We're bidding on a tender from a group of public broadcasters. Their crews want a heavy-lift cinema multirotor for chase shots, flown by a pilot in video goggles. Reckon on 300 a year. It's a premium tool, so lift and safety come before price. The tender also scores repair: broken propellers, legs and arms must be replaceable at a bench with hand tools and a soldering iron.

It has to lift 2 kg of camera and lens and hover with that for 0.08 h, just under five minutes. For ten seconds it needs at least 1.6 times its loaded weight in thrust. If one motor or propeller quits with the camera on, it must still come down under control. Without the camera, but with batteries, keep it under 3 kg, and within 550 mm square with propellers turning. Crews already stock 8 inch propellers and charge six-cell 22.2 V packs with XT90 connectors, so stay with those. The camera takes 1/4-20 screws, must slide at least 45 mm fore and aft, and must be set by hand anywhere from level to at least 50 degrees up, because the craft flies nose down. Keep motor buzz out of the picture, and give the camera two XT30 power outlets. The pilot's own camera is 20 mm wide and needs setting from level to 35 degrees up. Video is 5.8 GHz, control is 900 MHz, and it carries a satellite receiver. Dry weather only, air up to 40 °C.

We're a small machining and assembly shop. We have no carbon fibre sheet and can't work it, and I'll only pay for a mould where we need a thousand or more of a piece each year.

---

**Lift inside 550 mm**

I start from weight. Adding up the pieces gives 2.90 kg with batteries, and I size on that. With the camera it is 4.90 kg, or 48 N.

Losing one drive must not drop it, which rules out four motors. Eight 8 inch propellers in one ring, with 10 mm between tips, put the motors on a radius of 279 mm and spread the craft past 700 mm. So I stack them: two at each of four corners, base to base, turning opposite ways. The motors sit on a 384 mm diagonal. The blades' trailing corners reach 101.7 mm, so the swept square is 2 × (135.8 + 101.7) = 475 mm, with 68 mm between neighbouring discs for the body and the view ahead.

Stacking costs power. Four disc areas make 0.129 m², so the ideal hover takes 48.1^1.5 / √(2 × 1.225 × 0.129) = 593 W. With a margin of 1.28 for the motors and struts in the stream, 0.65 for the blades and 0.82 for the drives, that becomes about 1,425 W. The rest takes 5 A, or 111 W, so I specify 1,540 W.

One XT90 bears 45 A lasting and 90 A for ten seconds. A loaded hover draws about 67 A for the motors and 5 A for the rest, so one plug is out. Two 3.5 Ah packs in parallel, each with its own plug, carry 36 A each. The flight controller limits all the motors together to 80 A lasting and 170 A for ten seconds, which is (170 + 5) / 2 = 87.5 A a plug if the packs share evenly. The limit must also heed the higher pack's shunt, a rule that isn't in the model yet. At a sagging 19.8 V, 170 A is 3,370 W, and thrust goes with power to the 2/3: 48 × (3,370 / 1,425)^(2/3) = 85 N.

**The drives**

A film camera over the middle of its slot moves the centre of mass forward by 2 × 57 / 4.9 = 23 mm, so the front drives lift about 59%. In a burst a front drive draws about 27 A. That is 27 × 19.8 × 0.82 = 440 W at the shaft, or 0.22 N m at 19,000 rpm. The 2812 stator gives 8.3 mN m per ampere: 0.25 N m at 30 A lasting and 0.37 N m at 45 A peak. If the propeller absorbs that power at a lower speed the torque rises, and the peak rating covers it.

I buy the wound stators, magnets and 685 bearings, and make the main metal pieces. Base and bell cap are turned and milled 7075. The flux ring is mild steel with a 1.5 mm wall, because it must carry the magnets' field. The shaft is hardened and ground 420 stainless. It slides in its bearings, so one screw holds a bell, and an O-ring under that screw's washer preloads them.

**Arms without carbon**

With full packs the burst reaches about 94 N. With the camera at the front of its slot the front drives lift 62% of that, or 29 N a corner. The sheet I can have is phenolic laminate. A flat arm 4 × 30 mm and 128 mm long has 160 mm⁴ of stiffness. At 7 GPa its tip would rise 29 × 128³ / (3 × 7,000 × 160) = 18 mm.

So I stand the sheet on edge. Each corner has two 4 mm struts, 20 mm deep and 24 degrees apart, which makes a V in plan. At 15 N each they bend about 0.7 to 1 mm, before shear. Triangular windows lighten them and leave 4 × 4 mm chords. At the innermost window of the longer strut the stress is 15 × 128 / 16.15 / 16 = 7 MPa. The nut's slot at its root leaves 12.15 mm of depth without the upper tab, so up to 15 × 143 / (4 × 12.15² / 6) = 22 MPa, against about 100 MPa for cotton laminate.

The struts end in tabs that enter slots in 3 mm plates above and below. They stand 20.15 mm tall against 20 mm spacers, so the screws spring the plates onto them. One screw through each lower root tab, into a square nut, keeps an arm on the bottom plate when the deck is off. All these plates and struts are routed, with corner reliefs for a 2 mm cutter.

**Seating the film camera**

Slung underneath, a camera 100 mm tall would need much longer legs and would push the packs on top. I put it above and hang the packs below, where 80 mm legs keep them 20 mm clear of the ground. Each pack is 27 mm wide to pass between the plugs and 138 mm long to fit behind the front legs, so it stands 58 mm tall.

The camera plate lies in a milled aluminium frame hinged at its rear. At 2.0 g, with the camera at the front of its slot, the moment about the hinge is 39 N × 0.101 m = 3.9 N m. Friction at the hinge alone, on a 4 mm radius at 0.15, would need 3.3 kN from each M3 screw, which is too much. Instead a stay on each side clamps in a slot up to 104 mm from the hinge. The worst place is just above level, where the stay lies only 7 degrees off the slot and each clamp must hold 149 N. That takes 1.0 kN of grip, and an M4 at 1 N m gives about 1.25 kN. At level the screw also stands against the slot's end.

The mount floats on six pairs of silicone bushes in the deck. A screw runs through each pair, so the camera stays captive if the silicone tears.

**What is moulded and what is printed**

Legs run to 1,200 a year and propellers to 1,200 of each hand, so both are moulded in glass-filled nylon, with draft on the leg's blade and the propeller's hub. Shell, panels, nose hood, tail pod and aerial clips run to 600 or fewer, so they are powder-printed PA12. Brass limiters take the frame screws' load where they pass through plastic.

**Leads and order of work**

The power board sits between the plates with a battery plug at each end and a four-channel speed controller fore and aft, fed by 10 AWG links. Between each plug and the links a shunt measures that pack's current, and a lead takes both readings to the flight controller. Three phase leads follow each strut in a sleeve: the upper motor's along the end strut, the lower motor's along the side strut. Each camera outlet has a self-resetting fuse that holds 2.6 A, and a plug in its lead so the shell can come off.

Motors come first, then corners, which are screwed to the bottom plate and soldered with the bay open. The deck goes on with its boards, then pod, shell and camera mount. Holes in the bottom plate let a driver reach the mount's screws. Packs and propellers go on last.

**Against the brief**

- 2 kg payload: to be tested. By calculation the struts and the camera's clamps hold it.
- Hover of 0.08 h: missed in 40 °C air by calculation; to be tested. 85% of 155 Wh is 132 Wh, which lasts 132 / 1,540 = 0.086 h. With the leads, air of 1.127 kg/m³ and the camera at the front of its slot, it takes 1,469 × 1.043 × 1.02 + 111 = 1,674 W and lasts 0.079 h, so weight must come off. With 2.5 Ah packs the craft would be 0.3 kg lighter and take 1,295 + 111 = 1,406 W, but their 94 Wh would last only 0.067 h.
- Thrust of 1.6: 85 / 48 = 1.8 by calculation; to be tested.
- One drive out: to be tested. With the camera at the front of its slot, a front corner needs 48 × 0.62 / 2 = 15 N from one propeller. With the hover's 1.28 and 0.65 that is about 405 W at the shaft, or 0.23 N m at an assumed 17,000 rpm, against 0.25 N m lasting. Below 405 / 0.25 = 1,620 rad/s, or 15,500 rpm, it would need more, so the speed at 15 N must be measured first, and a bigger stator fitted if it's lower. The test must last a whole descent and watch that motor's heat.
- Under 3 kg: to be weighed. The summed pieces come to 2.90 kg. The leads aren't in that sum and add nearly 0.1 kg, so little is left and the plates need lightening, and the hover falls to 132 / 1,580 = 0.084 h even in 15 °C air.
- 550 mm square: met, 475 mm.
- 8 inch propellers, six cells and XT90: met.
- Camera slide of 45 mm: met, 50 mm, in a 6.5 mm slot for 1/4-20 screws. Tilt to 50 degrees: met, 0 to 60, with a 3 mm key. The clamps' hold is to be tested.
- Motor buzz: to be tested. I estimate that the loaded mount rolls 0.4 degree per g.
- Two XT30 outlets: met.
- Pilot's camera to 35 degrees: met, 0 to 40.
- Video, control and satellite receiver: fitted; range to be tested.
- 40 °C air: hover time missed by calculation, as above; the rest to be tested.
- Bench repair: met. Propellers and legs unscrew, but an arm means taking off the packs, camera mount, shell, pod and that corner's leg, lifting the deck and unsoldering six leads.
- Moulds only above a thousand a year: met.
- Price: not costed.

Some weak spots stay open. The centre of mass sits forward, so the front drives work harder. If one pack drops out, the other plug is over its rating even in a hover, and the pilot must land at once. So the flight controller watches both packs' currents. When one is lost, it holds the motors to 85 A and starts down while the pilot steers. A plug bears over 45 A for only ten seconds, so each pack needs a second XT90, or the broadcasters must still agree a height that allows landing in that time. A test must show this response, and that one plug outlasts a landing from the greatest height flown. The motors have no seals. On the ground a lower blade touches at about 16 degrees of lean, so crews need fairly level ground, which they must still agree to, or the feet must stand wider. Laminate arms also flex more than carbon would.

design.py (build123d, millimetres) builds the pieces and their assembly, and ends with product, the parts list, where each made piece names the folder of its shop programs. Its other words: bodies: what moves as one, the first standing still; joins: how the copies of a body hold; joints: a tree, each at 0 in the pose drawn; holds_by: the pair that keeps a setting, or hand, or load; stops: copies that meet at the end of a range; loops: pins that close a linkage; cables: drawn only; order: each copy with the way it comes from, and how far; show: about six seconds of the product at work; along: threaded on before the wire is fixed; carries: the load of its use; yearly: how many are made in a year; spec: the ratings, loads, sizes and flows of such a product; drives: what moves each axis; tools: tool points with their payload; balances: it walks, flies, swims or balances. Part 1 of 3:

FILE: design.py
"""Coaxial eight-motor cinema multirotor for 8 inch propellers and two six-cell packs in parallel. The nose points to -y."""

from functools import cache
from math import atan2, cos, degrees, hypot, radians, sin, sqrt, tan

from build123d import *


# ---------------------------------------------------------------- frame
WHEELBASE = 384
ARM = WHEELBASE / 2 / sqrt(2)
PLATE = 3
POST_L, GRIP = 20, 0.15  # the struts stand taller than the spacers, so that the screws spring the plates onto them
BAY = POST_L + GRIP
LEG = 80
Z_FLOOR = LEG + PLATE
Z_MID = Z_FLOOR + BAY / 2
Z_ROOF = Z_FLOOR + BAY
Z_DECK = Z_ROOF + PLATE
CORNERS = {"rear right": (1, 1), "rear left": (-1, 1), "front left": (-1, -1), "front right": (1, -1)}
M2_CLEAR, M25_CLEAR, M3_CLEAR, M4_CLEAR = 2.2, 2.7, 3.2, 4.3
SINK = 2.24  # ISO 10642 head over its thread
PILOT = 0.8  # hole for a thread-forming screw over its thread
WASHER, WAVE = (7, 3.2, 0.5), 0.5  # ISO 7089 M3; height of a DIN 137 wave washer drawn tight
RELIEF = 1.1  # corner relief for a 2 mm cutter

STRUT = 4
STRUT_START = 4
TAB_PLAY, SHEET_PLAY = 0.1, 0.25  # along a slot, and across it for the sheet's thickness
MOTOR_TAB = (10, 20)
TRUSS_CHORD, TRUSS_WEB, TRUSS_PITCH, TRUSS_START = 4, 4, 15, 42
# angle to x, distance from the motor's axis, end, root tab, windows, start of the leads' sleeve
SIDE_STRUT = dict(angle=53.4, offset=-11.6, end=157, tab=(137, 149), windows=6, sleeve=57)
END_STRUT = dict(angle=29.2, offset=9.7, end=146, tab=(122, 134), windows=5, sleeve=52)
# A screw through the lower root tab, into a DIN 562 nut in a T-slot, holds each strut on the bottom plate
SQUARE_NUT, NUT_POCKET, NUT_SEAT, NUT_SLOT = (5.5, 1.8), (7.8, 2.2), 3.8, 8

LOBE_R = 5.5
OUTER_POST, INNER_POST = (10.7, 17.3), (-24.7, 0)
CORNER_POSTS = [INNER_POST, OUTER_POST, (OUTER_POST[0], -OUTER_POST[1])]
MOTOR_PLATE_EDGE = [(-31.5, 0), (-18, 21.3), (17.5, 23), (13.5, 0)]
MOTOR_PLATE_BORE = 9

TAIL_EDGE = [(0, 92), (12, 94), (21, 98.4)]
FLANK_EDGE = [(25, 98.4), (82, -0.5), (74, -18), (69, -24.5), (64.5, -24.5), (56, -29)]
WAIST_EDGE = [(52.5, -34), (41.6, -57.5), (32.7, -88)]
NOSE_Y, NOSE_HALF = -96, 31
TAIL_POST, SHOULDER_POST, WAIST_POST = (0, 78.2), (46.3, 47), (40, -44)
POD_POST, FRONT_POST = (17.5, 90), (0, -78.2)
POST_D, ROOT_POST = 6, 8  # a spacer stands this far beside a strut's root tab
# Brass limiters take the frame screws' load off the plastic of shell, pod and legs
LIMITER, SHELL_LIMITER, POD_LIMITER, LEG_LIMITER = (4.5, 3.2), 8, 6, 4
ACCESS_D = 6  # lets the screws of the shell and the dampers through the bottom plate
# windows for leads and for lightness: x, y, width, length
PLUG_WINDOW, DIPOLE_WINDOW, COAX_WINDOW = (38, 0, 12, 24), (24, 69, 10, 8), (59, 0, 8, 6)
DECK_WINDOWS = [(0, 0, 18, 52), (0, 52, 26, 20), (0, -56.5, 16, 16), PLUG_WINDOW, DIPOLE_WINDOW, COAX_WINDOW]
FLOOR_WINDOWS = [(0, 39, 20, 16), (0, -39, 20, 16)]

# ---------------------------------------------------------------- legs; x outward under a strut from its root tab, z from the bottom plate
LEG_EDGE = [(13, 0), (19, -36), (72, -75), (70, -LEG), (50, -LEG), (2, -46), (-12, 0)]  # the knee keeps 8 mm from the lower propeller
LEG_T, LEG_DRAFT, LEG_KNEE = 4.5, 0.55, 12
LEG_FLANGE, LEG_SEAT = [(3, -14), (12.3, -3), (12.3, 3), (3, 13)], LEG_LIMITER + 0.1  # half width, x
LEG_RIB_X, LEG_RIB, LEG_BLEND, LEG_POCKET = 6, (2.4, 15, 26), (20, 3), (8, 2.6)

# ---------------------------------------------------------------- motor 2812, 12 slots and 14 poles; z from its foot
MOTOR_PCD = 19  # four M3, the 28 mm motors' standard foot
FOOT_D, FOOT_H, FOOT_ARM, FOOT_FILLET = 30, 3.5, 7, 8
LEAD_SLOT_R, LEAD_SLOT, LEAD_CLAMP = 11, (9.4, 4), 2.1  # a web of the foot presses the three leads onto the motor plate
TUBE_D, TUBE_SHOULDER_D, TUBE_BORE = 13.5, 15, 9.5
BEARING_BORE, BEARING_D, BEARING_W, BEARING_LAND = 5, 11, 5, 6.9  # 685
STATOR_D, STATOR_H, STATOR_Z, SLOTS = 28, 12, 7, 12
TUBE_H = STATOR_Z + STATOR_H
BEARING_Z = (3, TUBE_H - BEARING_W)
TOOTH_W, COIL_OVER = 2.2, 2.5
BELL_D, RING_Z, RING_H = 34, 5, 18.2
RING_BORE = 31  # the wall carries the magnets' flux below the steel's knee
POLES, AIR_GAP, MAGNET_ARC = 14, 0.25, 20
GLUE = 0.04
CAP_Z, CAP_TOP, CAP_BOSS_D, SEAT_D, SEAT_Z = 22, 24.4, 9, 12, 25.5
# The cap's skirt centres the flux ring and stops the magnets; its teeth space them
SKIRT_BORE, COMB_H, COMB_PLAY = 29.3, 2, 0.3  # the play in degrees
SPOKES, SPOKE_W, VENT_R, VENT_CORNER = 6, 2, (7.5, 14.6), 1.6  # the windows end just inside the skirt
SHAFT_D, SHAFT_END, SHAFT_TOP = 5, 2.2, 42
JOURNAL_D = BEARING_BORE - 0.005  # slides in the bearings, so that the O-ring preloads them and the bell comes off
BEARING_SEAT_D = BEARING_D + 0.03  # for retaining compound: a press fit would let go in the hot aluminium
COLLAR_D, COLLAR_H, CAP_BORE, PRESS = 6.8, 1, 5.5, 0.02
SHAFT_THREAD_Z, SHAFT_TAP, SHAFT_DRILL, SHAFT_HOLLOW = 31, 7, 9, (1.5, 4)
LEAD_IN = 0.3

# ---------------------------------------------------------------- propeller 8046
PROP_R, BLADES = 101.3, 3
HUB_D, HUB_H, HUB_BORE = 13.6, 7, 5.1
BLADE_EDGE, TIP_R, ROOT_R = 0.6, 6.5, 0.8
# along the blade, leading edge, trailing edge, height of the leading edge, drop to the trailing edge, thickness
BLADE = [(4, 4.8, -4.8, 1.2, 2.4, 2.6), (8, 5.6, -5.5, 1.6, 3.5, 2.6), (18, 7.1, -7.5, 2.3, 6.4, 2.4), (33, 7.5, -9, 2.5, 7.7, 2.1),
         (52, 6.2, -9.2, 2, 5.5, 1.7), (71, 4, -9, 1.5, 3.4, 1.4), (86, 1.9, -8.9, 1.1, 2.3, 1.2), (97, 0.1, -8.8, 0.8, 1.7, 1.1),
         (PROP_R + 1, -0.8, -8.8, 0.7, 1.5, 1)]
CAMBER = 0.04
# hand (1: anticlockwise from above) and angle of the upper and the lower propeller
PROPS = {"rear right": ((-1, 86.7), (1, 33.3)), "rear left": ((1, 1.3), (-1, 86.7)), "front left": ((-1, 86.7), (1, 33.5)), "front right": ((1, 61.7), (-1, 86.7))}

# ---------------------------------------------------------------- covers
WALL, SEAM, SEAM_DEEP = 1.8, 0.8, 0.5
SHELL_H = 18
SHELL_TAIL = [(0, 83.5), (8, 92.4), (13, 94.6), (22.4, 98)]
SHELL_FLANK = [(55.5, 39), (51, 16.5), (51, -36.8)]
CREASE = [(12.5, 93), (49.3, 21)]
DECK_BREAK, DECK_SLOPE, LOUVRE_SLOPE, FRONT_SLOPE = 16.5, 3, 24, 7
FRONT_CREASE = [(47.3, -5), (32, -22)]
WELL = [(15.7, 37), (18, 29.5), (18, 27.7), (31.3, 27.7), (31.3, -100)]
LOUVRES, LOUVRE_START, LOUVRE_PITCH, LOUVRE_SIZE, LOUVRE_OFF = 7, 6.3, 5.75, (1.9, 9), 6.3
TAIL_GROOVES = (1.7, -0.8)
TAIL_FIN_X, TAIL_FIN_Y, TAIL_FIN = 3.5, (86.5, 92), (1.2, 12)
WELL_SEAM = 2
GILLS = [(19.8, 45.5, 21), (22.3, 43, 9), (24.7, 42.5, 14)]
RIVETS = [(17.8, 69), (30.5, 43), (34.5, 36), (30.5, 28.5), (35, 52.5), (42, 40), (43.5, 57), (52, 41), (48.5, 26), (43, 18.6), (34.5, 18.6),
          (44, 13.5), (36, 13.5), (45, -2), (46.5, -13), (35, -26), (35, -47), (46, -39), (35, -66)]
RIVET_D = 1.1
SHELL_SEAT = SHELL_LIMITER + 0.2
COAX_NOTCH = 4  # shell and panel are set down over the video antenna's lead
SHELL_SCREW, PANEL_SCREWS = (36.5, -53), [(56.5, 21.5), (55, -21)]
PANEL_EDGE = [(55.7, 38.7), (65, 20), (65, -16), (52.6, -33.8), (51.2, -33.8), (51.2, 16.5)]
PANEL_H, PANEL_SEAM, PANEL_NOTCH = (17, 3), 1.6, 6.2
PANEL_RIVETS = [(56.5, 32), (63, 20), (62, 5), (61.5, -11), (54, -5), (54, -28)]
OUTLET, OUTLET_SEAT, OUTLET_SCREWS, OUTLET_PINS = (8.1, 54.7), 13, 19.6, (4.1, -0.9)  # XT30 panel socket, pins 5 apart
OUTLET_FLANGE, OUTLET_BODY = (10, 26, 2), (6.2, 12.4, 6)

HOOD_BACK, HOOD_TIP = (-96.2, 28.8, 0.5, 42), (-140, 13.3, 8, 28)  # y, half width, bottom, top
HOOD_BROW = (45, 5.6, -102.2)
HOOD_SCOOP = [(-105, 12, 20.5, 35), (-141, 11.5, 13, 25)]  # y, half floor, half mouth, floor
HOOD_WINDOW_Y, HOOD_CHEEK_Y = -124.5, -135
HOOD_CORD, HOOD_GAP = 2, 1.6  # an O-ring over each sleeve holds the hood and the dipole clips down
EYE_PLAY = 0.15  # the screws draw the cheeks in by this
EYE_Y, EYE_Z, EYE_W, EYE_TILT, EYE_SWING, EYE_SCREWS, EYE_CHEEK = -130.5, LEG + 16, 20, 20, 20, 6, 2.5

POD_W, POD_Y, POD_H, POD_PAD = 40.4, (99.5, 132.2), 12, 22.4
POD_RIBS, POD_RIB_PITCH, POD_RIB_X = 6, 4, 17.9
POD_MID = 114.7
POD_RECESS, POD_BEVEL, POD_PAD_H, POD_STEP = (29, 128.5, 1.8), 1.4, 1.2, (23, 102.3, 6)  # width, rear edge, depth
POD_LEG, POD_LEG_H, POD_LEAD_X = (11.8, 20.2), POD_LIMITER + 0.1, 12.9
POD_FLOOR, POD_SCREW_X, GPS = 1.6, 14.6, (22, 22, 8)
DIPOLE_L, DIPOLE_AT, DIPOLE_BLOCK = 146, 1.5, (5, 14, 5)
ANTENNA_X, ANTENNA_H, SMA = 71.7, 133, 6.35  # SMA 1/4-36

# ---------------------------------------------------------------- film camera mount
# Each damper is two gel bushes on flanged collars, bolted through the main plate to a post: it stays captive if the gel tears
DAMPER_D, DAMPER_TUBE, DAMPER_FLANGE, DAMPER_POST = 10, 5, 1, 15
GEL_H, GEL_FREE, GEL_NECK = 4.5, 5, 7  # fitted and free height: the collars meet when the gel is squeezed by a tenth
DAMPER_X, DAMPER_Y = 26, (21, -21, -67)
Z_POST = Z_DECK + GEL_H + DAMPER_FLANGE
Z_BASE = Z_POST + DAMPER_POST + PLATE  # the damped plate floats 2.5 mm above the shell
BASE_W, BASE_Y, BASE_WINDOW = 61, (-88, 26.4), 37
FRAME_HALF, FRAME_INNER, FRAME_Y, FRAME_H, FRAME_RIM = 30, 24.5, (-95, 22), 10, 1.2
Z_TABLE = Z_BASE + 19  # underside of the camera plate
HINGE_Y, HINGE_Z, HINGE_TAP = 18.5, Z_TABLE - 4, 9
FRAME_NOTCH_Y, FRAME_BAR_Y, FRAME_BLOCK_Y, TONGUE = 13.8, 7, 8.6, (15.4, 1)
EAR_R, EAR_H = 3.7, 5.5
LINK, LINK_PLAY = 5, 0.1
STAY_FOOT, STAY_HEAD = (-14, Z_BASE + 5), (-85.2, Z_TABLE - 5)
STAY_L = hypot(STAY_HEAD[0] - STAY_FOOT[0], STAY_HEAD[1] - STAY_FOOT[1])
STAY_W, STAY_EYES = 7, (4.5, 4.1)
TILT = 60
BRACKET_H, BRACKET_LUG, BRACKET_SCREWS, BRACKET_TAP = 8.5, 4, (8, -30, -58), 8.5
BRACKET_FRONT = DAMPER_Y[-1] - 6  # each bracket is a rail over all three dampers of its side
BUSH_D, BUSH_PLAY, BUSH_L = 5, 0.04, LINK + 2 * LINK_PLAY
TABLE_SCREW_X, TABLE_SCREW_Y = 19.2, (11.9, -26.6)
HEX_AF, HEX_PITCH, HEX_X = 6, 9.5, (12.6, 21)
HEX_ROWS = (-0.2, -37.9)
CAMERA_SLOT = (6.5, -28.7, -85.7)  # for 1/4-20 camera screws
STAY_SLOT = (22.6, 4.5, -63.7, -89.6)
TABLE_HOLE = (11.7, -70.8, 6.2)

# ---------------------------------------------------------------- electrics
STACK = 30.5  # the standard square of board holes
FC_T, FC_Z, FC_SQUARE, FC_TONGUE, FC_HOLE = 1.6, Z_DECK + 4.8, 40, (29, -35, 40), 4
BOARD_SPACER, STUD_NUT = 6, 2.4  # each is drawn tight on its screw, which then stands as a stud
Z_BOARD = Z_FLOOR + BOARD_SPACER
FC_PLUG_X, FC_PLUG_IN = 4.3, 3.4
USB_Y = 30  # a USB-C plug passes behind the tilt frame at every tilt
ESC_PLUG_Y = 21
ESC_Y, ESC_SIZE, ESC_PADS, ESC_FEED = 39, (46, 44, 1.6), (-12, -7, -2, 4, 9, 14), (8.5, 18.5)
PDB_SIZE, PDB_HOLE, PDB_FEED_Y, PDB_OUTLET = (98, 32, 2), (45, 10), 9.5, ((26, -11), (21.5, -11))
SHUNT_X, SHUNT = 20, (10, 5.2, 1)  # one for each pack, between its plug and the feeds
XT90_X, XT90_PITCH, XT90_PIN, XT90_HOLE, XT90_BODY = 34.5, 11, 4.5, 4.8, (10.5, 21, 16)  # XT90 standard; one on each side
XT90_AMPS = (45, 90)  # of one plug: lasting, and for 10 s
FEED_D, FEED_HOLE, FEED_PAD = 5.5, 4, 6.5  # 10 AWG silicone links to the speed controllers
XT30_AT, XT30_PITCH, XT30_BODY, XT30_L = (37.5, 25), 5, (10.2, 5.2), (6, 6, 9)  # XT30 standard: socket, its nose, plug; in each outlet's lead
VTX_Y, VTX_SIZE, VTX_HOLES = -56.7, (32.5, 30.5, 14.5), 25.5
RECEIVER_Y, RECEIVER_SIZE = 68, (22, 10, 3.6)
BATTERY, PAD = (27, 138, 58), (42, 124, 2)  # two packs on edge, side by side on one pad
STRAP_W, STRAP_T = 20, 1.2
PHASE_D, PHASE_PITCH, PHASE_BESIDE = 2.2, 2.4, 4.3
SLEEVE_L, SLEEVE_T = 50, 0.3
TAPE_AT, TAPE_W, TAPE_T = 78, 19, 0.3  # binds the leads to each strut

UP = (Align.CENTER, Align.CENTER, Align.MIN)
DOWN = (Align.CENTER, Align.CENTER, Align.MAX)


# ================================================================ layout
def pair(*points):
    """The points and their twins across the middle plane."""
    return [(side * p[0], *p[1:]) for p in points for side in ((1, -1) if p[0] else (1,))]


def closed(half):
    """An outline from its right half."""
    return [*half, *[(-x, y) for x, y in reversed(half) if x]]


def square(size, y=0):
    return pair((size / 2, y + size / 2), (size / 2, y - size / 2))


def on_strut(strut, along, inward=0, corner=(1, 1)):
    """A point in plan: along the strut from the motor, and inward, toward the corner's other strut."""
    a, off = radians(strut["angle"]), strut["offset"] - inward * (1 if strut["offset"] > 0 else -1)
    return corner[0] * (ARM - along * cos(a) - off * sin(a)), corner[1] * (ARM - along * sin(a) + off * cos(a))


def at_root(strut, inward=0, corner=(1, 1)):
    """At the middle of the strut's root tab, or beside it."""
    return on_strut(strut, sum(strut["tab"]) / 2, inward, corner)


def strut_heading(strut, corner):
    return degrees(atan2(-corner[1] * sin(radians(strut["angle"])), -corner[0] * cos(radians(strut["angle"]))))


def corner_place(corner):
    """On a motor's axis at the floor, x outward along the diagonal."""
    return Pos(corner[0] * ARM, corner[1] * ARM) * Rot(0, 0, degrees(atan2(corner[1], corner[0])))


def clamp_reach(tilt):
    """How far the stay's head lies ahead of the hinge, along the frame, at that tilt."""
    y, z, a = HINGE_Y - STAY_FOOT[0], STAY_FOOT[1] - HINGE_Z, radians(tilt)
    along, across = y * cos(a) + z * sin(a), z * cos(a) - y * sin(a)
    return along + sqrt(STAY_L**2 - (STAY_HEAD[1] - HINGE_Z - across) ** 2)


STRUTS = [(strut, corner) for corner in CORNERS.values() for strut in (SIDE_STRUT, END_STRUT)]
LEG_STRUTS = [(SIDE_STRUT if corner[1] > 0 else END_STRUT, corner) for corner in CORNERS.values()]
LEG_POSTS, LEG_BOLTS = ([at_root(strut, inward, corner) for strut, corner in LEG_STRUTS] for inward in (-ROOT_POST, ROOT_POST))
SIDE_POSTS = [at_root(SIDE_STRUT, -ROOT_POST, corner) for corner in CORNERS.values()]
HOOD_POSTS = [at_root(END_STRUT, -ROOT_POST, corner) for corner in CORNERS.values() if corner[1] < 0]
SHELL_POSTS = pair(TAIL_POST, SHOULDER_POST)
DECK_POSTS = [*pair(FRONT_POST, WAIST_POST), *SIDE_POSTS, *HOOD_POSTS]
BODY_POSTS = [*DECK_POSTS, *SHELL_POSTS, *pair(POD_POST)]
DAMPERS = pair(*[(DAMPER_X, y) for y in DAMPER_Y])
TABLE_SCREWS = pair(*[(TABLE_SCREW_X, y) for y in TABLE_SCREW_Y])
PDB_HOLES = pair(PDB_HOLE, (PDB_HOLE[0], -PDB_HOLE[1]))
XT90_PLUGS = pair((XT90_X, 0))
BOARD_HOLES = [*PDB_HOLES, *square(STACK, ESC_Y), *square(STACK, -ESC_Y)]
BRACKET_X = FRAME_INNER + LINK_PLAY + LINK / 2
BRACKET_HOLES = pair(*[(BRACKET_X, y) for y in BRACKET_SCREWS])


@cache
def tab_slot(length):
    long, wide = length + TAB_PLAY, STRUT + SHEET_PLAY
    with BuildSketch() as slot:
        Rectangle(long, wide)
        with GridLocations(long - 1.4, wide - 1.4, 2, 2):
            Circle(RELIEF)
    return slot.sketch


@cache
def body_outline():
    with BuildSketch() as outline:
        with BuildLine():
            Polyline(*TAIL_EDGE[1:], *FLANK_EDGE, WAIST_EDGE[0])
            ThreePointArc(*WAIST_EDGE)
            Polyline(WAIST_EDGE[-1], *pair((NOSE_HALF, NOSE_Y)), (-WAIST_EDGE[-1][0], WAIST_EDGE[-1][1]))
            ThreePointArc(*[(-x, y) for x, y in WAIST_EDGE])
            Polyline(*[(-x, y) for x, y in (*TAIL_EDGE[1:], *FLANK_EDGE, WAIST_EDGE[0])])
            ThreePointArc(TAIL_EDGE[1], TAIL_EDGE[0], (-TAIL_EDGE[1][0], TAIL_EDGE[1][1]))
        make_face()
        fillet([v for v in outline.vertices() if abs(v.X) > 20 and not WAIST_EDGE[-1][1] - 1 < v.Y < WAIST_EDGE[0][1] + 1], 2)
        for strut, corner in STRUTS:
            with Locations(Location(at_root(strut, 0, corner), strut_heading(strut, corner))):
                add(tab_slot(strut["tab"][1] - strut["tab"][0]), mode=Mode.SUBTRACT)
        with Locations(*BODY_POSTS):
            Circle(M3_CLEAR / 2, mode=Mode.SUBTRACT)
    return outline.sketch


def make_main_plate():
    outline = body_outline()
    with BuildPart() as plate:
        with BuildSketch():
            add(outline)
            for x, y, wide, long in pair(*DECK_WINDOWS):
                with Locations((x, y)):
                    RectangleRounded(wide, long, 2.5, mode=Mode.SUBTRACT)
            with Locations(*square(STACK), *pair(SHELL_SCREW, *PANEL_SCREWS)):
                Circle(M3_CLEAR / 2, mode=Mode.SUBTRACT)
            with Locations(*DAMPERS):
                Circle(GEL_NECK / 2, mode=Mode.SUBTRACT)
            with Locations(*square(VTX_HOLES, VTX_Y)):
                Circle(M2_CLEAR / 2, mode=Mode.SUBTRACT)
            with Locations(*pair((ANTENNA_X, 0))):
                Circle(6.5 / 2, mode=Mode.SUBTRACT)  # SMA bulkhead
        extrude(amount=PLATE)
    return plate.part


def make_bottom_plate():
    outline = body_outline()
    with BuildPart() as plate:
        with BuildSketch():
            add(outline)
            for x, y, wide, long in pair(*FLOOR_WINDOWS, (XT90_X, 0, XT90_BODY[0] + 1.5, XT90_BODY[1] + 1.5)):
                with Locations((x, y)):
                    RectangleRounded(wide, long, 2, mode=Mode.SUBTRACT)
            with GridLocations(2 * BATTERY[0] + STRAP_T, 2 * ESC_Y, 2, 2):
                SlotOverall(STRAP_W + 1, 2.6, rotation=90, mode=Mode.SUBTRACT)
            with Locations(*LEG_BOLTS):
                Circle(M3_CLEAR / 2, mode=Mode.SUBTRACT)
            with Locations(*DAMPERS, *pair(SHELL_SCREW)):
                Circle(ACCESS_D / 2, mode=Mode.SUBTRACT)
        extrude(amount=PLATE)
        with Locations(*[Pos(x, y) * Rot(180, 0, 0) for x, y in BOARD_HOLES]):
            CounterSinkHole(M3_CLEAR / 2, 3 * SINK / 2, counter_sink_angle=90)
    return plate.part


def strut_blank(strut):
    """A plate on edge, x from the motor toward the body, with a tab up and down at each end and a Warren truss between."""
    high = BAY - 2 * TRUSS_CHORD
    half = TRUSS_PITCH - TRUSS_WEB * hypot(TRUSS_PITCH, high) / high
    with BuildSketch() as window:
        Polygon((-half - 2, -high / 2), (half + 2, -high / 2), (0, high / 2), align=None)
        fillet(window.vertices(), 1.6)
    with BuildSketch() as blank:
        with Locations(((STRUT_START + strut["end"]) / 2, 0)):
            RectangleRounded(strut["end"] - STRUT_START, BAY, 0.5)
        for start, end in (MOTOR_TAB, strut["tab"]):
            with Locations(((start + end) / 2, 0)):
                RectangleRounded(end - start, BAY + 2 * (PLATE - TAB_PLAY), 1)
                with GridLocations(end - start + 2 * RELIEF, BAY, 2, 2):
                    Circle(RELIEF, mode=Mode.SUBTRACT)
        with Locations(*[Location((TRUSS_START + k * TRUSS_PITCH, 0), 180 * k) for k in range(strut["windows"])]):
            add(window.sketch, mode=Mode.SUBTRACT)
        with Locations((sum(strut["tab"]) / 2, -BAY / 2)):
            SlotOverall(2 * NUT_SLOT, M3_CLEAR, rotation=90, mode=Mode.SUBTRACT)
            with Locations((0, NUT_SEAT + NUT_POCKET[1] / 2)):
                SlotOverall(*NUT_POCKET, mode=Mode.SUBTRACT)
    return blank.sketch


def make_side_strut():
    blank = strut_blank(SIDE_STRUT)
    with BuildPart() as strut:
        extrude(blank, amount=STRUT)
    return strut.part


def make_end_strut():
    blank = strut_blank(END_STRUT)
    with BuildPart() as strut:
        extrude(blank, amount=STRUT)
    return strut.part


def make_motor_plate():
    """Turned over, it serves the corners of the other hand."""
    slot = tab_slot(MOTOR_TAB[1] - MOTOR_TAB[0])
    tip, shoulder, lobe, waist = MOTOR_PLATE_EDGE
    with BuildPart() as plate:
        with BuildSketch() as outline:
            Polygon(tip, (shoulder[0], -shoulder[1]), (lobe[0], -lobe[1]), waist, lobe, shoulder, align=None)
            fillet([v for v in outline.vertices() if abs(v.Y) > 1], LOBE_R)
            fillet([v for v in outline.vertices() if abs(v.Y) < 1], 3)
            for strut in (SIDE_STRUT, END_STRUT):
                with Locations(Rot(0, 0, strut["angle"] - 45) * Pos(-sum(MOTOR_TAB) / 2, strut["offset"])):
                    add(slot, mode=Mode.SUBTRACT)
            Circle(MOTOR_PLATE_BORE / 2, mode=Mode.SUBTRACT)
            with PolarLocations(MOTOR_PCD / 2, 4, 45):
                Circle(M3_CLEAR / 2, mode=Mode.SUBTRACT)
            with Locations(*CORNER_POSTS):
                Circle(M3_CLEAR / 2, mode=Mode.SUBTRACT)
        extrude(amount=PLATE)
    return plate.part


# ================================================================ motor
def turned(profile):
    """The half section (radius, z) of a round piece."""
    with BuildSketch(Plane.XZ) as section:
        Polygon(*profile, align=None)
    return section.sketch


@cache
def foot_outline():
    with BuildSketch() as cross:
        for angle in (45, -45):
            Rectangle(FOOT_D + 10, FOOT_ARM, rotation=angle)
        fillet([v for v in cross.vertices() if hypot(v.X, v.Y) < FOOT_ARM], FOOT_FILLET)
    return cross.sketch


@cache
def lead_web():
    """Between the two arms of the foot that point to the body; the leads come down through its slot."""
    with BuildSketch() as web:
        Polygon((0, 0), (-FOOT_D, FOOT_D), (-FOOT_D, -FOOT_D), align=None)
        with Locations((-LEAD_SLOT_R, 0)):
            SlotOverall(*LEAD_SLOT, rotation=90, mode=Mode.SUBTRACT)
    return web.sketch


def make_motor_base():
    seat, bore, tube = BEARING_SEAT_D / 2, TUBE_BORE / 2, TUBE_D / 2
    low, high = BEARING_Z[0] + BEARING_W, BEARING_Z[1]
    section = turned([(seat + LEAD_IN, 0), (FOOT_D / 2, 0), (FOOT_D / 2, FOOT_H), (TUBE_SHOULDER_D / 2, FOOT_H), (TUBE_SHOULDER_D / 2, STATOR_Z),
                      (tube, STATOR_Z), (tube, TUBE_H - LEAD_IN), (tube - LEAD_IN, TUBE_H), (seat + LEAD_IN, TUBE_H), (seat, TUBE_H - LEAD_IN),
                      (seat, high), (bore, high), (bore, low), (seat, low), (seat, LEAD_IN)])
    cross, web = foot_outline(), lead_web()
    with BuildPart() as base:
        extrude(cross, amount=TUBE_H)
        with BuildSketch(Plane.XY.offset(LEAD_CLAMP)):
            add(web)
        extrude(amount=FOOT_H - LEAD_CLAMP)
        revolve(section, Axis.Z, mode=Mode.INTERSECT)
        with PolarLocations(MOTOR_PCD / 2, 4, 45):
            Cylinder(3 / 2, FOOT_H, align=UP, mode=Mode.SUBTRACT)
    return base.part


def make_stator_core():
    with BuildPart() as core:
        with BuildSketch(Plane.XY.offset(STATOR_Z)):
            Circle(STATOR_D / 2)
            Circle(STATOR_D / 2 - 0.8, mode=Mode.SUBTRACT)
            with PolarLocations(STATOR_D / 2, SLOTS, 180 / SLOTS):
                Rectangle(3, 1.6, mode=Mode.SUBTRACT)
            with PolarLocations(10.5, SLOTS):
                Rectangle(6, TOOTH_W)
            Circle(8.4)
            Circle((TUBE_D + GLUE) / 2, mode=Mode.SUBTRACT)
        extrude(amount=STATOR_H)
    return core.part


def make_stator_winding():
    with BuildPart() as coil:
        for radius, wide in ((8.6, 4.2), (12.7, 6.2)):
            with BuildSketch(Plane.YZ.offset(radius)):
                RectangleRounded(wide, STATOR_H + 2 * COIL_OVER, 2)
        loft()
        Box(STATOR_D, TOOTH_W, STATOR_H, mode=Mode.SUBTRACT)
    with BuildPart() as winding:
        with Locations((0, 0, STATOR_Z + STATOR_H / 2)):
            with PolarLocations(0, SLOTS):
                add(coil.part)
        with BuildSketch(Plane.XY.offset(STATOR_Z - 2)):  # the links from coil to coil
            Circle(9.4)
            Circle(8, mode=Mode.SUBTRACT)
        extrude(amount=1.4)
    return winding.part


@cache
def cap_vents():
    with BuildSketch() as vents:
        Circle(VENT_R[1])
        Circle(VENT_R[0], mode=Mode.SUBTRACT)
        with PolarLocations(BELL_D / 4, SPOKES):
            Rectangle(BELL_D / 2, SPOKE_W, mode=Mode.SUBTRACT)
        fillet(vents.vertices(), VENT_CORNER)
    return vents.sketch


@cache
def magnet_seats():
    """The gaps between the skirt's teeth; the first takes the magnet that begins at the x axis."""
    half = BELL_D * tan(radians(MAGNET_ARC + COMB_PLAY) / 2)
    with BuildSketch() as seats:
        with PolarLocations(0, POLES, MAGNET_ARC / 2):
            Polygon((BELL_D / 4, -half / 4), (BELL_D, -half), (BELL_D, half), (BELL_D / 4, half / 4), align=None)
    return seats.sketch


def make_bell_cap():
    bore, spigot, low, ring_top = CAP_BORE / 2, (RING_BORE - GLUE) / 2, TUBE_H + COLLAR_H, RING_Z + RING_H
    skirt, tips = SKIRT_BORE / 2, TUBE_H - COMB_H
    section = turned([(bore, low), (CAP_BOSS_D / 2, low), (CAP_BOSS_D / 2, CAP_Z), (skirt, CAP_Z), (skirt, tips), (spigot - LEAD_IN, tips), (spigot, tips + LEAD_IN),
                      (spigot, ring_top), (BELL_D / 2, ring_top), (BELL_D / 2, CAP_TOP - 0.5), (BELL_D / 2 - 0.5, CAP_TOP), (SEAT_D / 2, CAP_TOP),
                      (SEAT_D / 2, SEAT_Z), (bore, SEAT_Z)])
    vents, seats = cap_vents(), magnet_seats()
    with BuildPart() as cap:
        revolve(section, Axis.Z)
        extrude(vents, amount=SEAT_Z, mode=Mode.SUBTRACT)
        extrude(seats, amount=TUBE_H, mode=Mode.SUBTRACT)
    return cap.part


def make_flux_ring():
    with BuildPart() as ring:
        with BuildSketch(Plane.XY.offset(RING_Z)):
            Circle(BELL_D / 2)
            Circle(RING_BORE / 2, mode=Mode.SUBTRACT)
        extrude(amount=RING_H)
    return ring.part


def make_magnet():
    inner, outer = STATOR_D / 2 + AIR_GAP, (RING_BORE - GLUE) / 2
    section = turned([(inner, STATOR_Z), (outer, STATOR_Z), (outer, TUBE_H), (inner, TUBE_H)])
    with BuildPart() as magnet:
        revolve(section, Axis.Z, MAGNET_ARC)
    return magnet.part


def make_motor_shaft():
    journal, seat, stud, collar_top = JOURNAL_D / 2, (CAP_BORE + PRESS) / 2, SHAFT_D / 2, TUBE_H + COLLAR_H
    seat_top, hollow = SEAT_Z - 0.3, SHAFT_HOLLOW[0] / 2
    section = turned([(3 / 2, SHAFT_END), (journal - LEAD_IN, SHAFT_END), (journal, SHAFT_END + LEAD_IN), (journal, TUBE_H), (COLLAR_D / 2, TUBE_H),
                      (COLLAR_D / 2, collar_top), (seat, collar_top), (seat, seat_top - 0.6), (stud, seat_top), (stud, SHAFT_TOP - 0.5),
                      (stud - 0.5, SHAFT_TOP), (hollow, SHAFT_TOP), (hollow, SHAFT_TOP - SHAFT_HOLLOW[1]), (0, SHAFT_TOP - SHAFT_HOLLOW[1]),
                      (0, SHAFT_END + SHAFT_DRILL), (2.5 / 2, SHAFT_END + SHAFT_DRILL), (2.5 / 2, SHAFT_END + SHAFT_TAP), (3 / 2, SHAFT_END + SHAFT_TAP)])
    with BuildPart() as shaft:
        revolve(section, Axis.Z)
    return shaft.part


# ================================================================ propeller
def camber_point(station, share):
    """On the blade's middle surface: share 0 is the leading edge, 1 the trailing edge."""
    x, lead, trail, top, drop, _ = station
    return Vector(x, lead + (trail - lead) * share, top - drop * share + CAMBER * (lead - trail) * 4 * share * (1 - share))


def blade_section(station):
    shares, fullness = (0, 0.1, 0.3, 0.55, 0.8, 1), (0, 0.65, 1, 0.85, 0.42, 0)
    half = [Vector(0, 0, (BLADE_EDGE + (station[5] - BLADE_EDGE) * f) / 2) for f in fullness]
    back = [camber_point(station, s) + h for s, h in zip(shares, half)]
    face = [camber_point(station, s) - h for s, h in zip(shares, half)]
    return Face(Wire([Edge.make_spline(back, parameters=list(shares)), Edge.make_line(back[-1], face[-1]),
                      Edge.make_spline(face, parameters=list(shares)), Edge.make_line(face[0], back[0])]))


@cache
def make_propeller_ccw():
    with BuildPart() as blade:
        loft([blade_section(station) for station in BLADE])
        with BuildSketch() as plan:
            Polygon((0, -20), (PROP_R, -20), (PROP_R, -7), (PROP_R - 0.8, -0.2), (PROP_R - 40, 16), (0, 16), align=None)
            fillet(plan.vertices().sort_by_distance((PROP_R, 0, 0))[0], TIP_R)
        extrude(amount=2 * HUB_H, both=True, mode=Mode.INTERSECT)
    draft = HUB_H / 2 * tan(radians(0.6))
    hub = turned([(HUB_BORE / 2, -HUB_H / 2), (HUB_D / 2 - draft, -HUB_H / 2), (HUB_D / 2, 0), (HUB_D / 2 - draft, HUB_H / 2), (HUB_BORE / 2, HUB_H / 2)])
    with BuildPart() as propeller:
        revolve(hub, Axis.Z)
        with PolarLocations(0, BLADES):
            add(blade.part)
        fillet(propeller.edges(Select.NEW), ROOT_R)
    return propeller.part


def make_propeller_cw():
    other = make_propeller_ccw()
    with BuildPart() as propeller:
        add(other)
        mirror(about=Plane.XZ, mode=Mode.REPLACE)
    return propeller.part


# ================================================================ covers; z from the top of the main plate
def deck_height(y):
    return SHELL_H - max(0, y - DECK_BREAK) * tan(radians(DECK_SLOPE))


def facet(a, b, slope, side, drop):
    """The plane that falls away outward from the crease a to b."""
    p, q = (Vector(side * x, y, deck_height(y) - drop) for x, y in (a, b))
    out = Vector(a[1] - b[1], b[0] - a[0], 0).normalized()
    normal = (q - p).cross(Vector(side * out.X, out.Y, -tan(radians(slope))))
    return Plane(p, z_dir=normal * side)


@cache
def shell_body(inset=0.0, drop=0.0):
    with BuildPart() as body:
        with BuildSketch():
            with BuildLine():
                Polyline(*SHELL_TAIL, *SHELL_FLANK)
                ThreePointArc(SHELL_FLANK[-1], *WAIST_EDGE[1:])
                Line(WAIST_EDGE[-1], (0, WAIST_EDGE[-1][1]))
                mirror(about=Plane.YZ)
            make_face()
            if inset:
                offset(amount=-inset, kind=Kind.INTERSECTION)
        extrude(amount=SHELL_H - drop, dir=(0, 0, 1))
        split(bisect_by=Plane((0, DECK_BREAK, SHELL_H - drop), z_dir=(0, tan(radians(DECK_SLOPE)), 1)), keep=Keep.BOTTOM)
        for side in (1, -1):
            split(bisect_by=facet(*CREASE, LOUVRE_SLOPE, side, drop), keep=Keep.BOTTOM)
            split(bisect_by=facet(*FRONT_CREASE, FRONT_SLOPE, side, drop), keep=Keep.BOTTOM)
    return body.part


def along_line(line, along, outward, side):
    """A place beside a crease, x along it."""
    (ax, ay), (bx, by) = line
    way = Vector(bx - ax, by - ay).normalized()
    return Location((side * (ax + way.X * along - way.Y * outward), ay + way.Y * along + way.X * outward), degrees(atan2(way.Y, side * way.X)))


def make_shell():
    outer, room, under_skin, within = shell_body(), shell_body(WALL, WALL), shell_body(0, SEAM_DEEP), shell_body(WALL / 2, WALL / 2)
    crease = hypot(CREASE[1][0] - CREASE[0][0], CREASE[1][1] - CREASE[0][1])
    with BuildPart() as bosses:
        with Locations(*SHELL_POSTS):
            Cylinder(4.6, SHELL_H, align=UP)
        with Locations(*pair(SHELL_SCREW)):
            Cylinder(3.3, SHELL_H, align=UP)
        with Locations((0, OUTLET[1], OUTLET_SEAT - 2)):
            Box(2 * OUTLET[0] + OUTLET_FLANGE[0] + 3, OUTLET_FLANGE[1] + 3, SHELL_H, align=UP)
        with Locations(*pair((*OUTLET, OUTLET_SEAT - 5))), GridLocations(0, OUTLET_SCREWS, 1, 2):
            Cylinder(2.6, SHELL_H, align=UP)
        add(within, mode=Mode.INTERSECT)
    with BuildPart() as seams:
        with BuildSketch():
            for side in (1, -1):
                with Locations(along_line(CREASE, crease / 2 + 2, -1.6, side)):
                    Rectangle(crease - 2, SEAM)
                with Locations(along_line(FRONT_CREASE, 11, 1.4, side), along_line(FRONT_CREASE, 11, -1.6, side)):
                    Rectangle(28, SEAM)
                with Locations(along_line(CREASE, LOUVRE_START + LOUVRE_PITCH * (LOUVRES - 1) / 2, LOUVRE_OFF, side)):
                    Rectangle(LOUVRE_PITCH * LOUVRES - 1, LOUVRE_SIZE[1] + 1.4)
                with Locations(*[along_line(CREASE, along, LOUVRE_OFF, side) for along in TAIL_GROOVES]):
                    Rectangle(SEAM, LOUVRE_SIZE[1] - 1)
            with Locations(*pair((40, DECK_BREAK - 1))):
                Rectangle(19, SEAM)
            (inner, back), (side, _) = WELL[2:4]
            with Locations(*pair(((inner + side + WELL_SEAM + SEAM) / 2, back + WELL_SEAM))):
                Rectangle(side + WELL_SEAM - inner, SEAM)
            with Locations(*pair((side + WELL_SEAM, (back + WELL_SEAM + DECK_BREAK - 1) / 2))):
                Rectangle(SEAM, back + WELL_SEAM - DECK_BREAK + 1)
            for x, y, long in GILLS:
                with Locations(*pair((x, y))):
                    SlotOverall(long, 1.2, rotation=90)
            with Locations(*pair(*RIVETS)):
                Circle(RIVET_D / 2)
        extrude(amount=SHELL_H + 1)
        add(under_skin, mode=Mode.SUBTRACT)
    with BuildPart() as shell:
        add(outer)
        add(room, mode=Mode.SUBTRACT)
        add(bosses.part)
        with Locations(*pair((TAIL_FIN_X, sum(TAIL_FIN_Y) / 2))):
            Box(TAIL_FIN[0], TAIL_FIN_Y[1] - TAIL_FIN_Y[0], TAIL_FIN[1], align=UP)
        add(seams.part, mode=Mode.SUBTRACT)
        with BuildSketch():
            Polygon(*closed(WELL)[::-1], align=None)
            with Locations(*pair(OUTLET)):
                Rectangle(OUTLET_BODY[0] + 0.6, OUTLET_BODY[1] + 0.6)
        extrude(amount=SHELL_H + 1, mode=Mode.SUBTRACT)
        with BuildSketch(Plane.XY.offset(SHELL_SEAT)):
            with Locations(*[along_line(CREASE, LOUVRE_START + k * LOUVRE_PITCH, LOUVRE_OFF, side) for k in range(LOUVRES) for side in (1, -1)]):
                Rectangle(*LOUVRE_SIZE)
            with Locations(*SHELL_POSTS):
                Circle(3.2)
        extrude(amount=SHELL_H, mode=Mode.SUBTRACT)
        with BuildSketch(Plane.XY.offset(OUTLET_SEAT)):
            with Locations(*pair(OUTLET)):
                RectangleRounded(OUTLET_FLANGE[0] + 0.6, OUTLET_FLANGE[1] + 0.6, 2.5)
        extrude(amount=SHELL_H, mode=Mode.SUBTRACT)
        with Locations(*pair(OUTLET)), GridLocations(0, OUTLET_SCREWS, 1, 2):
            Cylinder(2.2 * PILOT / 2, SHELL_H, align=UP, mode=Mode.SUBTRACT)
        with Locations(*SHELL_POSTS):
            Cylinder(LIMITER[0] / 2 + 0.1, SHELL_H, align=UP, mode=Mode.SUBTRACT)
        with Locations(*pair(SHELL_SCREW)):
            Cylinder(2.9 * PILOT / 2, 8, align=UP, mode=Mode.SUBTRACT)
        with Locations(*pair((sum(POD_LEG) / 2, 95))):  # over the pod's legs
            Box(POD_LEG[1] - POD_LEG[0] + 0.8, 10, POD_LEG_H + 0.4, align=UP, mode=Mode.SUBTRACT)
        with Locations(*pair((SHELL_FLANK[-1][0], COAX_WINDOW[1]))):
            Box(4 * WALL, COAX_NOTCH, COAX_NOTCH, align=UP, mode=Mode.SUBTRACT)
    return shell.part


@cache
def panel_body(inset=0.0, drop=0.0):
    inner, outer = PANEL_EDGE[-1][0], PANEL_EDGE[1][0]
    with BuildPart() as body:
        with BuildSketch():
            Polygon(*PANEL_EDGE[::-1], align=None)
            if inset:
                offset(amount=-inset, kind=Kind.INTERSECTION)
        extrude(amount=SHELL_H)
        split(bisect_by=Plane((inner, 0, PANEL_H[0] - drop), z_dir=(PANEL_H[0] - PANEL_H[1], 0, outer - inner)), keep=Keep.BOTTOM)
    return body.part


@cache
def make_right_panel():
    outer, room, under_skin, within = panel_body(), panel_body(1.4, 2), panel_body(0, SEAM_DEEP), panel_body(0.7, 1)
    with BuildPart() as bosses:
        with Locations(*PANEL_SCREWS):
            Cylinder(3.3, SHELL_H, align=UP)
        add(within, mode=Mode.INTERSECT)
    with BuildPart() as seams:
        with BuildSketch():
            for edge in (PANEL_EDGE[-2:], (PANEL_EDGE[-1], PANEL_EDGE[0])):
                long = (Vector(edge[1]) - Vector(edge[0])).length
                with Locations(along_line(edge, long / 2, -PANEL_SEAM, 1)):
                    Rectangle(long, SEAM)
            with Locations(*PANEL_RIVETS):
                Circle(RIVET_D / 2)
        extrude(amount=SHELL_H)
        add(under_skin, mode=Mode.SUBTRACT)
    with BuildPart() as panel:
        add(outer)
        add(room, mode=Mode.SUBTRACT)
        add(bosses.part)
        add(seams.part, mode=Mode.SUBTRACT)
        with Locations(*PANEL_SCREWS):
            Cylinder(2.9 * PILOT / 2, 8, align=UP, mode=Mode.SUBTRACT)
        with Locations(*[(x, y) for x, y in SIDE_POSTS if x > 0]):  # round the heads of the frame screws
            Cylinder(PANEL_NOTCH / 2, SHELL_H, align=UP, mode=Mode.SUBTRACT)
        with Locations((PANEL_EDGE[-1][0], COAX_WINDOW[1])):
            Box(4 * WALL, COAX_NOTCH, COAX_NOTCH, align=UP, mode=Mode.SUBTRACT)
    return panel.part


def make_left_panel():
    other = make_right_panel()
    with BuildPart() as panel:
        add(other)
        mirror(about=Plane.YZ, mode=Mode.REPLACE)
    return panel.part

def make_nose_hood():
    """z from the underside of the bottom plate."""
    def section(y, inset=0.0, roof=None):
        share = (y - HOOD_BACK[0]) / (HOOD_TIP[0] - HOOD_BACK[0])
        half, low, top = (a + (b - a) * share for a, b in zip(HOOD_BACK[1:], HOOD_TIP[1:]))
        half, low, top, edge = half - inset, low + inset, roof or top, 4.5 - 4 * share
        with BuildSketch(Plane.XZ.offset(-y)) as outline:
            Polygon(*closed([(half - edge, low), (half, low + edge), (half, top - edge), (half - edge, top)]), align=None)
        return outline.sketch

    eye_z, cheek = EYE_Z - LEG, EYE_W / 2 + EYE_PLAY
    outside = [section(HOOD_BACK[0]), section(HOOD_TIP[0])]
    inside = [section(HOOD_BACK[0], 2, 35.4), section(-122, 2, 28.2)]
    with BuildPart() as hood:
        loft(outside)
        with BuildSketch(Plane.XY.offset(HOOD_BACK[3] - 5)):
            with Locations((0, HOOD_BROW[2])):
                RectangleRounded(*HOOD_BROW[:2], 2)
        extrude(amount=5.5)
        for y, floor, mouth, z in HOOD_SCOOP:
            with BuildSketch(Plane.XZ.offset(-y)):
                Polygon(*closed([(floor, z), (mouth, z + 5.5), (mouth, z + 12)]), align=None)
        loft(mode=Mode.SUBTRACT)
        loft(inside, mode=Mode.SUBTRACT)
        with Locations((0, -130, 0)):  # the camera's bay
            Box(2 * cheek, 22, 27.6, align=UP, mode=Mode.SUBTRACT)
        with BuildSketch():
            Polygon(*closed([(12.4, HOOD_TIP[0] - 1), (12.4, HOOD_CHEEK_Y), (cheek, HOOD_CHEEK_Y), (cheek, HOOD_WINDOW_Y - 2.5), (7.5, HOOD_WINDOW_Y)]), align=None)
        extrude(amount=HOOD_BACK[3], mode=Mode.SUBTRACT)
        with BuildSketch(Plane.XY.offset(PLATE)):  # sleeves round the two front spacers
            with Locations(*HOOD_POSTS):
                Circle(5)
            for side in (1, -1):
                Polygon(*[(side * x, y) for x, y in ((13, -92), (22, -99), (26.5, -99), (27.5, -95.5), (19, -87))][::side], align=None)
            with Locations(*HOOD_POSTS):
                Circle(POST_D / 2 + 0.15, mode=Mode.SUBTRACT)
        extrude(amount=BAY - HOOD_GAP)
        for start, wide in ((0, M2_CLEAR + 0.2), (EYE_W / 2 + EYE_CHEEK, 4.4)):  # pivot and curved slot, and their counterbores
            for side in (1, -1):
                with BuildSketch(Plane.YZ.offset(side * start)):
                    with Locations((EYE_Y, eye_z)):
                        Circle(wide / 2)
                    with BuildLine(mode=Mode.PRIVATE) as path:
                        CenterArc((EYE_Y, eye_z), EYE_SCREWS, -90 - EYE_TILT - EYE_SWING + 2, 2 * EYE_SWING - 4)
                    SlotArc(path.edge(), wide)
                extrude(amount=20, dir=(side, 0, 0), mode=Mode.SUBTRACT)
    return hood.part


def make_tail_pod():
    mid, long = sum(POD_Y) / 2, POD_Y[1] - POD_Y[0]
    with BuildPart() as pod:
        with Locations((0, mid)):
            Box(POD_W, long, POD_H, align=UP)
        chamfer(pod.edges().group_by(Axis.Z)[-1], 1.5)
        wide, back, deep = POD_RECESS
        for z, inset in ((POD_H, 0), (POD_H - deep, POD_BEVEL)):  # the recess runs out at the front
            with BuildSketch(Plane.XY.offset(z)):
                Polygon(*closed([(wide / 2 - inset, POD_Y[0]), (wide / 2 - inset, back - inset)]), align=None)
        loft(mode=Mode.SUBTRACT)
        with BuildSketch(Plane.XY.offset(POD_H - deep)):
            with Locations((0, POD_MID)):
                RectangleRounded(POD_PAD, POD_PAD, 2)
        extrude(amount=deep + POD_PAD_H)
        chamfer(pod.edges().group_by(Axis.Z)[-1], 0.8)
        with Locations((0, POD_Y[0], POD_H)):
            Box(POD_STEP[0], 2 * (POD_STEP[1] - POD_Y[0]), POD_STEP[2], align=DOWN, mode=Mode.SUBTRACT)
        with Locations((0, POD_MID, POD_H)), GridLocations(2 * POD_RIB_X, POD_RIB_PITCH, 2, POD_RIBS):
            Box(3.2, 1.4, 4, align=DOWN, mode=Mode.SUBTRACT)
        with BuildSketch():
            with Locations(*pair((sum(POD_LEG) / 2, (POD_POST[1] + POD_Y[0] + 1) / 2))):
                Rectangle(POD_LEG[1] - POD_LEG[0], POD_Y[0] + 1 - POD_POST[1])
            with Locations(*pair(POD_POST)):
                Circle(3.6)
                Circle(LIMITER[0] / 2 + 0.1, mode=Mode.SUBTRACT)
        extrude(amount=POD_LEG_H)
        with Locations((0, POD_MID)):
            Box(GPS[0] + 0.6, GPS[1] + 0.6, GPS[2] + 0.4, align=UP, mode=Mode.SUBTRACT)
        with BuildSketch():  # the lead's channel under the right leg
            Polygon((POD_LEAD_X - 1.2, 85), (POD_LEAD_X + 1.1, 85), (POD_LEAD_X + 1.1, 105), (11, 111), (10, 104), (POD_LEAD_X - 1.2, 101), align=None)
        extrude(amount=2.4, mode=Mode.SUBTRACT)
        with Locations(*pair((POD_SCREW_X, POD_MID))):
            Cylinder(2.2 * PILOT / 2, 6.5, align=UP, mode=Mode.SUBTRACT)
    return pod.part


def make_pod_floor():
    with BuildPart() as floor:
        with BuildSketch():
            with Locations((0, sum(POD_Y) / 2)):
                RectangleRounded(POD_W, POD_Y[1] - POD_Y[0], 1)
            with Locations(*pair((POD_SCREW_X, POD_MID))):
                Circle(2.4 / 2, mode=Mode.SUBTRACT)
        extrude(amount=-POD_FLOOR)
    return floor.part


def make_dipole_clip():
    """Two sleeves on the outer spacers, and a cradle between them"""
    with BuildPart() as clip:
        with BuildSketch(Plane.XY.offset(-BAY / 2)):
            with Locations(*CORNER_POSTS[1:]):
                Circle(4.6)
        extrude(amount=BAY - HOOD_GAP)
        with Locations((OUTER_POST[0] - 1, 0)):
            Box(3, 2 * OUTER_POST[1] - 6, 8)
        with Locations((DIPOLE_AT + 2, 0, -0.5)):
            Box(DIPOLE_BLOCK[0] + 7.4, DIPOLE_BLOCK[1] - 2, DIPOLE_BLOCK[2] + 2)
        with Locations((DIPOLE_AT, 0, -DIPOLE_BLOCK[2] / 2)):
            Box(DIPOLE_BLOCK[0] + 0.2, DIPOLE_BLOCK[1], BAY, align=UP, mode=Mode.SUBTRACT)
        with Locations((DIPOLE_AT - 4, 0, -1)):
            Box(4, 2.4, BAY, align=UP, mode=Mode.SUBTRACT)
        with Locations(*CORNER_POSTS[1:]):
            Cylinder(POST_D / 2 + 0.15, BAY, mode=Mode.SUBTRACT)
    return clip.part


@cache
def leg_pocket():
    """Clears the head of the strut's screw, and cores out the blade's root."""
    with BuildSketch() as pocket:
        Circle(LEG_POCKET[0] / 2)
        SlotOverall(LEG_BLEND[0] + 1, LEG_T - 0.5)
    return pocket.sketch


def make_leg():
    """A splayed blade with a runner for a foot, on a flange with a screw each side of the strut."""
    (thick, wide, deep), pocket = LEG_RIB, leg_pocket()
    with BuildPart() as leg:
        with BuildSketch(Plane.XZ) as blade:
            Polygon(*LEG_EDGE[::-1], align=None)
            fillet([v for v in blade.vertices() if -LEG * 0.75 < v.Y < -1], LEG_KNEE)
            fillet(blade.vertices().group_by(Axis.Y)[0], 2)
        extrude(amount=LEG_T / 2, both=True)
        for side in (1, -1):
            split(bisect_by=Plane((0, side * LEG_T / 2, 0), z_dir=(0, side, -tan(radians(LEG_DRAFT)))), keep=Keep.BOTTOM)
        with BuildSketch() as flange:
            Polygon(*[(x, y) for y, x in closed(LEG_FLANGE)][::-1], align=None)
            fillet(flange.vertices(), 2)
        extrude(amount=-LEG_SEAT, taper=1)
        for z, size in ((-LEG_SEAT, (thick, wide)), (-deep, (thick - 0.6, LEG_T - 1))):  # a rib across the blade
            with BuildSketch(Plane.XY.offset(z)):
                with Locations((LEG_RIB_X, 0)):
                    Rectangle(*size)
        loft()
        for z, size in ((-LEG_SEAT, (LEG_BLEND[0], LEG_T + 2)), (-LEG_SEAT - LEG_BLEND[1], (LEG_BLEND[0] - 2, LEG_T - 0.5))):  # the blade widens into the flange
            with BuildSketch(Plane.XY.offset(z)):
                Rectangle(*size)
        loft()
        extrude(pocket, amount=-LEG_POCKET[1], mode=Mode.SUBTRACT)
        with GridLocations(0, 2 * ROOT_POST, 1, 2):
            Cylinder(LIMITER[0] / 2 + 0.05, LEG_SEAT, align=DOWN, mode=Mode.SUBTRACT)
    return leg.part


def make_battery_pad():
    with BuildPart() as pad:
        with BuildSketch():
            RectangleRounded(*PAD[:2], 5)
        extrude(amount=PAD[2])
    return pad.part


# ================================================================ film camera mount
def make_damped_plate():
    with BuildPart() as plate:
        with BuildSketch() as outline:
            with Locations((0, sum(BASE_Y) / 2)):
                Rectangle(BASE_W, BASE_Y[1] - BASE_Y[0])
            with Locations((0, BASE_Y[1])):
                Rectangle(BASE_WINDOW + 2, 30, mode=Mode.SUBTRACT)
            with Locations((0, -37)):
                Rectangle(BASE_WINDOW, 78, mode=Mode.SUBTRACT)
            fillet(outline.vertices(), 2)
            with Locations(*BRACKET_HOLES):
                Circle(M3_CLEAR / 2, mode=Mode.SUBTRACT)
        extrude(amount=-PLATE)
        with Locations(*DAMPERS):
            CounterSinkHole(M3_CLEAR / 2, 3 * SINK / 2, counter_sink_angle=90)
    return plate.part


@cache
def table_outline(play=0.0):
    """The camera plate's edge, or with play the frame's recess for it."""
    half, back = FRAME_HALF - FRAME_RIM - 0.1 + play, FRAME_Y[1] - FRAME_RIM - 0.1 + play
    front, notch, block, tongue = FRAME_Y[0] + 2.3 - play, FRAME_INNER - FRAME_RIM + play, FRAME_BLOCK_Y + play, TONGUE[0] / 2 - play
    with BuildSketch() as outline:
        Polygon(*closed([(half, front), (half, block), (notch, block), (notch, back), (tongue, back), (tongue, TONGUE[1] + play)]), align=None)
        fillet(outline.vertices(), 1.7)
    return outline.sketch


def make_camera_plate():
    outline = table_outline()
    with BuildSketch() as hexagon:
        RegularPolygon(HEX_AF / 2, 6, major_radius=False)
        fillet(hexagon.vertices(), RELIEF)
    places = [(HEX_X[k % 2], first - k * HEX_PITCH / 2) for first in HEX_ROWS for k in range(5)]
    with BuildPart() as plate:
        with BuildSketch():
            add(outline)
            with Locations(*pair(*places)):
                add(hexagon.sketch, mode=Mode.SUBTRACT)
            with Locations((0, sum(CAMERA_SLOT[1:]) / 2)):
                RectangleRounded(CAMERA_SLOT[0], CAMERA_SLOT[1] - CAMERA_SLOT[2], 2.5, mode=Mode.SUBTRACT)
            with Locations(*pair((STAY_SLOT[0], sum(STAY_SLOT[2:]) / 2))):
                RectangleRounded(STAY_SLOT[1], STAY_SLOT[2] - STAY_SLOT[3], RELIEF, mode=Mode.SUBTRACT)
            with Locations(*pair(TABLE_HOLE[:2])):
                Circle(TABLE_HOLE[2] / 2, mode=Mode.SUBTRACT)
        extrude(amount=PLATE)
        with Locations(*[(x, y, PLATE) for x, y in TABLE_SCREWS]):
            CounterSinkHole(M25_CLEAR / 2, 2.5 * SINK / 2, counter_sink_angle=90)
    return plate.part


@cache
def frame_outline():
    with BuildSketch() as outline:
        Polygon(*closed([(FRAME_HALF, FRAME_Y[0]), (FRAME_HALF, FRAME_NOTCH_Y), (FRAME_INNER, FRAME_NOTCH_Y), (FRAME_INNER, FRAME_Y[1])]), align=None)
        fillet(outline.vertices().group_by(Axis.Y)[0], 0.8)
    return outline.sketch


@cache
def frame_window():
    front, tongue = FRAME_Y[0] + 3.5, TONGUE[0] / 2 + 1.5
    ear = TABLE_SCREW_Y[1]
    with BuildSketch() as window:
        Polygon(*closed([(FRAME_INNER, front), (FRAME_INNER, ear - EAR_R), (TABLE_SCREW_X - EAR_R, ear - EAR_R), (TABLE_SCREW_X - EAR_R, ear + EAR_R),
                         (FRAME_INNER, ear + EAR_R), (FRAME_INNER, FRAME_BAR_Y), (tongue, FRAME_BAR_Y), (tongue, TONGUE[1] - 1.5)]), align=None)
        fillet(window.vertices(), 2.1)
    return window.sketch


def make_tilt_frame():
    """z from the underside of the camera plate."""
    outline, window, recess = frame_outline(), frame_window(), table_outline(0.1)
    slot = [HINGE_Y - clamp_reach(tilt) for tilt in (0, TILT)]
    with BuildPart() as frame:
        with BuildSketch(Plane.XY.offset(-FRAME_H)):
            add(outline)
            add(window, mode=Mode.SUBTRACT)
        extrude(amount=FRAME_H + PLATE)
        extrude(recess, amount=PLATE, mode=Mode.SUBTRACT)
        with Locations((0, TABLE_SCREW_Y[1], -EAR_H)):  # the stays pass under the ears
            Box(2 * FRAME_INNER, 4 * EAR_R, FRAME_H, align=DOWN, mode=Mode.SUBTRACT)
        with Locations(*TABLE_SCREWS):
            Cylinder(2.5 / 2, FRAME_H, align=DOWN, mode=Mode.SUBTRACT)
        with BuildSketch(Plane.YZ):
            with Locations((sum(slot) / 2, STAY_HEAD[1] - Z_TABLE)):
                SlotCenterToCenter(slot[1] - slot[0] - (M4_CLEAR - 4), M4_CLEAR)
        extrude(amount=FRAME_HALF, both=True, mode=Mode.SUBTRACT)
        for side in (1, -1):
            with Locations(Plane((side * FRAME_INNER, HINGE_Y, HINGE_Z - Z_TABLE), z_dir=(-side, 0, 0))):
                Cylinder(3 / 2, HINGE_TAP, align=UP, mode=Mode.SUBTRACT)
                Cylinder(2.5 / 2, HINGE_TAP + 2, align=UP, mode=Mode.SUBTRACT)
    return frame.part


def make_hinge_bracket():
    """Flat: x along the craft, y up from the damped plate."""
    hinge, foot = (HINGE_Y, HINGE_Z - Z_BASE), (STAY_FOOT[0], STAY_FOOT[1] - Z_BASE)
    with BuildPart() as bracket:
        with BuildSketch() as outline:
            front, back, top = BRACKET_FRONT, HINGE_Y + BRACKET_LUG, hinge[1] + BRACKET_LUG
            Polygon((front, 0), (back, 0), (back, top), (HINGE_Y - BRACKET_LUG, top), (HINGE_Y - BRACKET_LUG, BRACKET_H), (front, BRACKET_H), align=None)
            fillet(outline.vertices().group_by(Axis.Y)[-1], BRACKET_LUG - 0.2)
            fillet([v for v in outline.vertices() if abs(v.Y - BRACKET_H) < 0.01], 1.6)
            with Locations(hinge):
                Circle(BUSH_D / 2, mode=Mode.SUBTRACT)
            with Locations(foot):
                Circle(3 / 2, mode=Mode.SUBTRACT)
        extrude(amount=LINK)
        with Locations(*[Plane((y, 0, LINK / 2), z_dir=(0, 1, 0)) for y in BRACKET_SCREWS]):
            Cylinder(3 / 2, BRACKET_TAP, align=UP, mode=Mode.SUBTRACT)
    return bracket.part
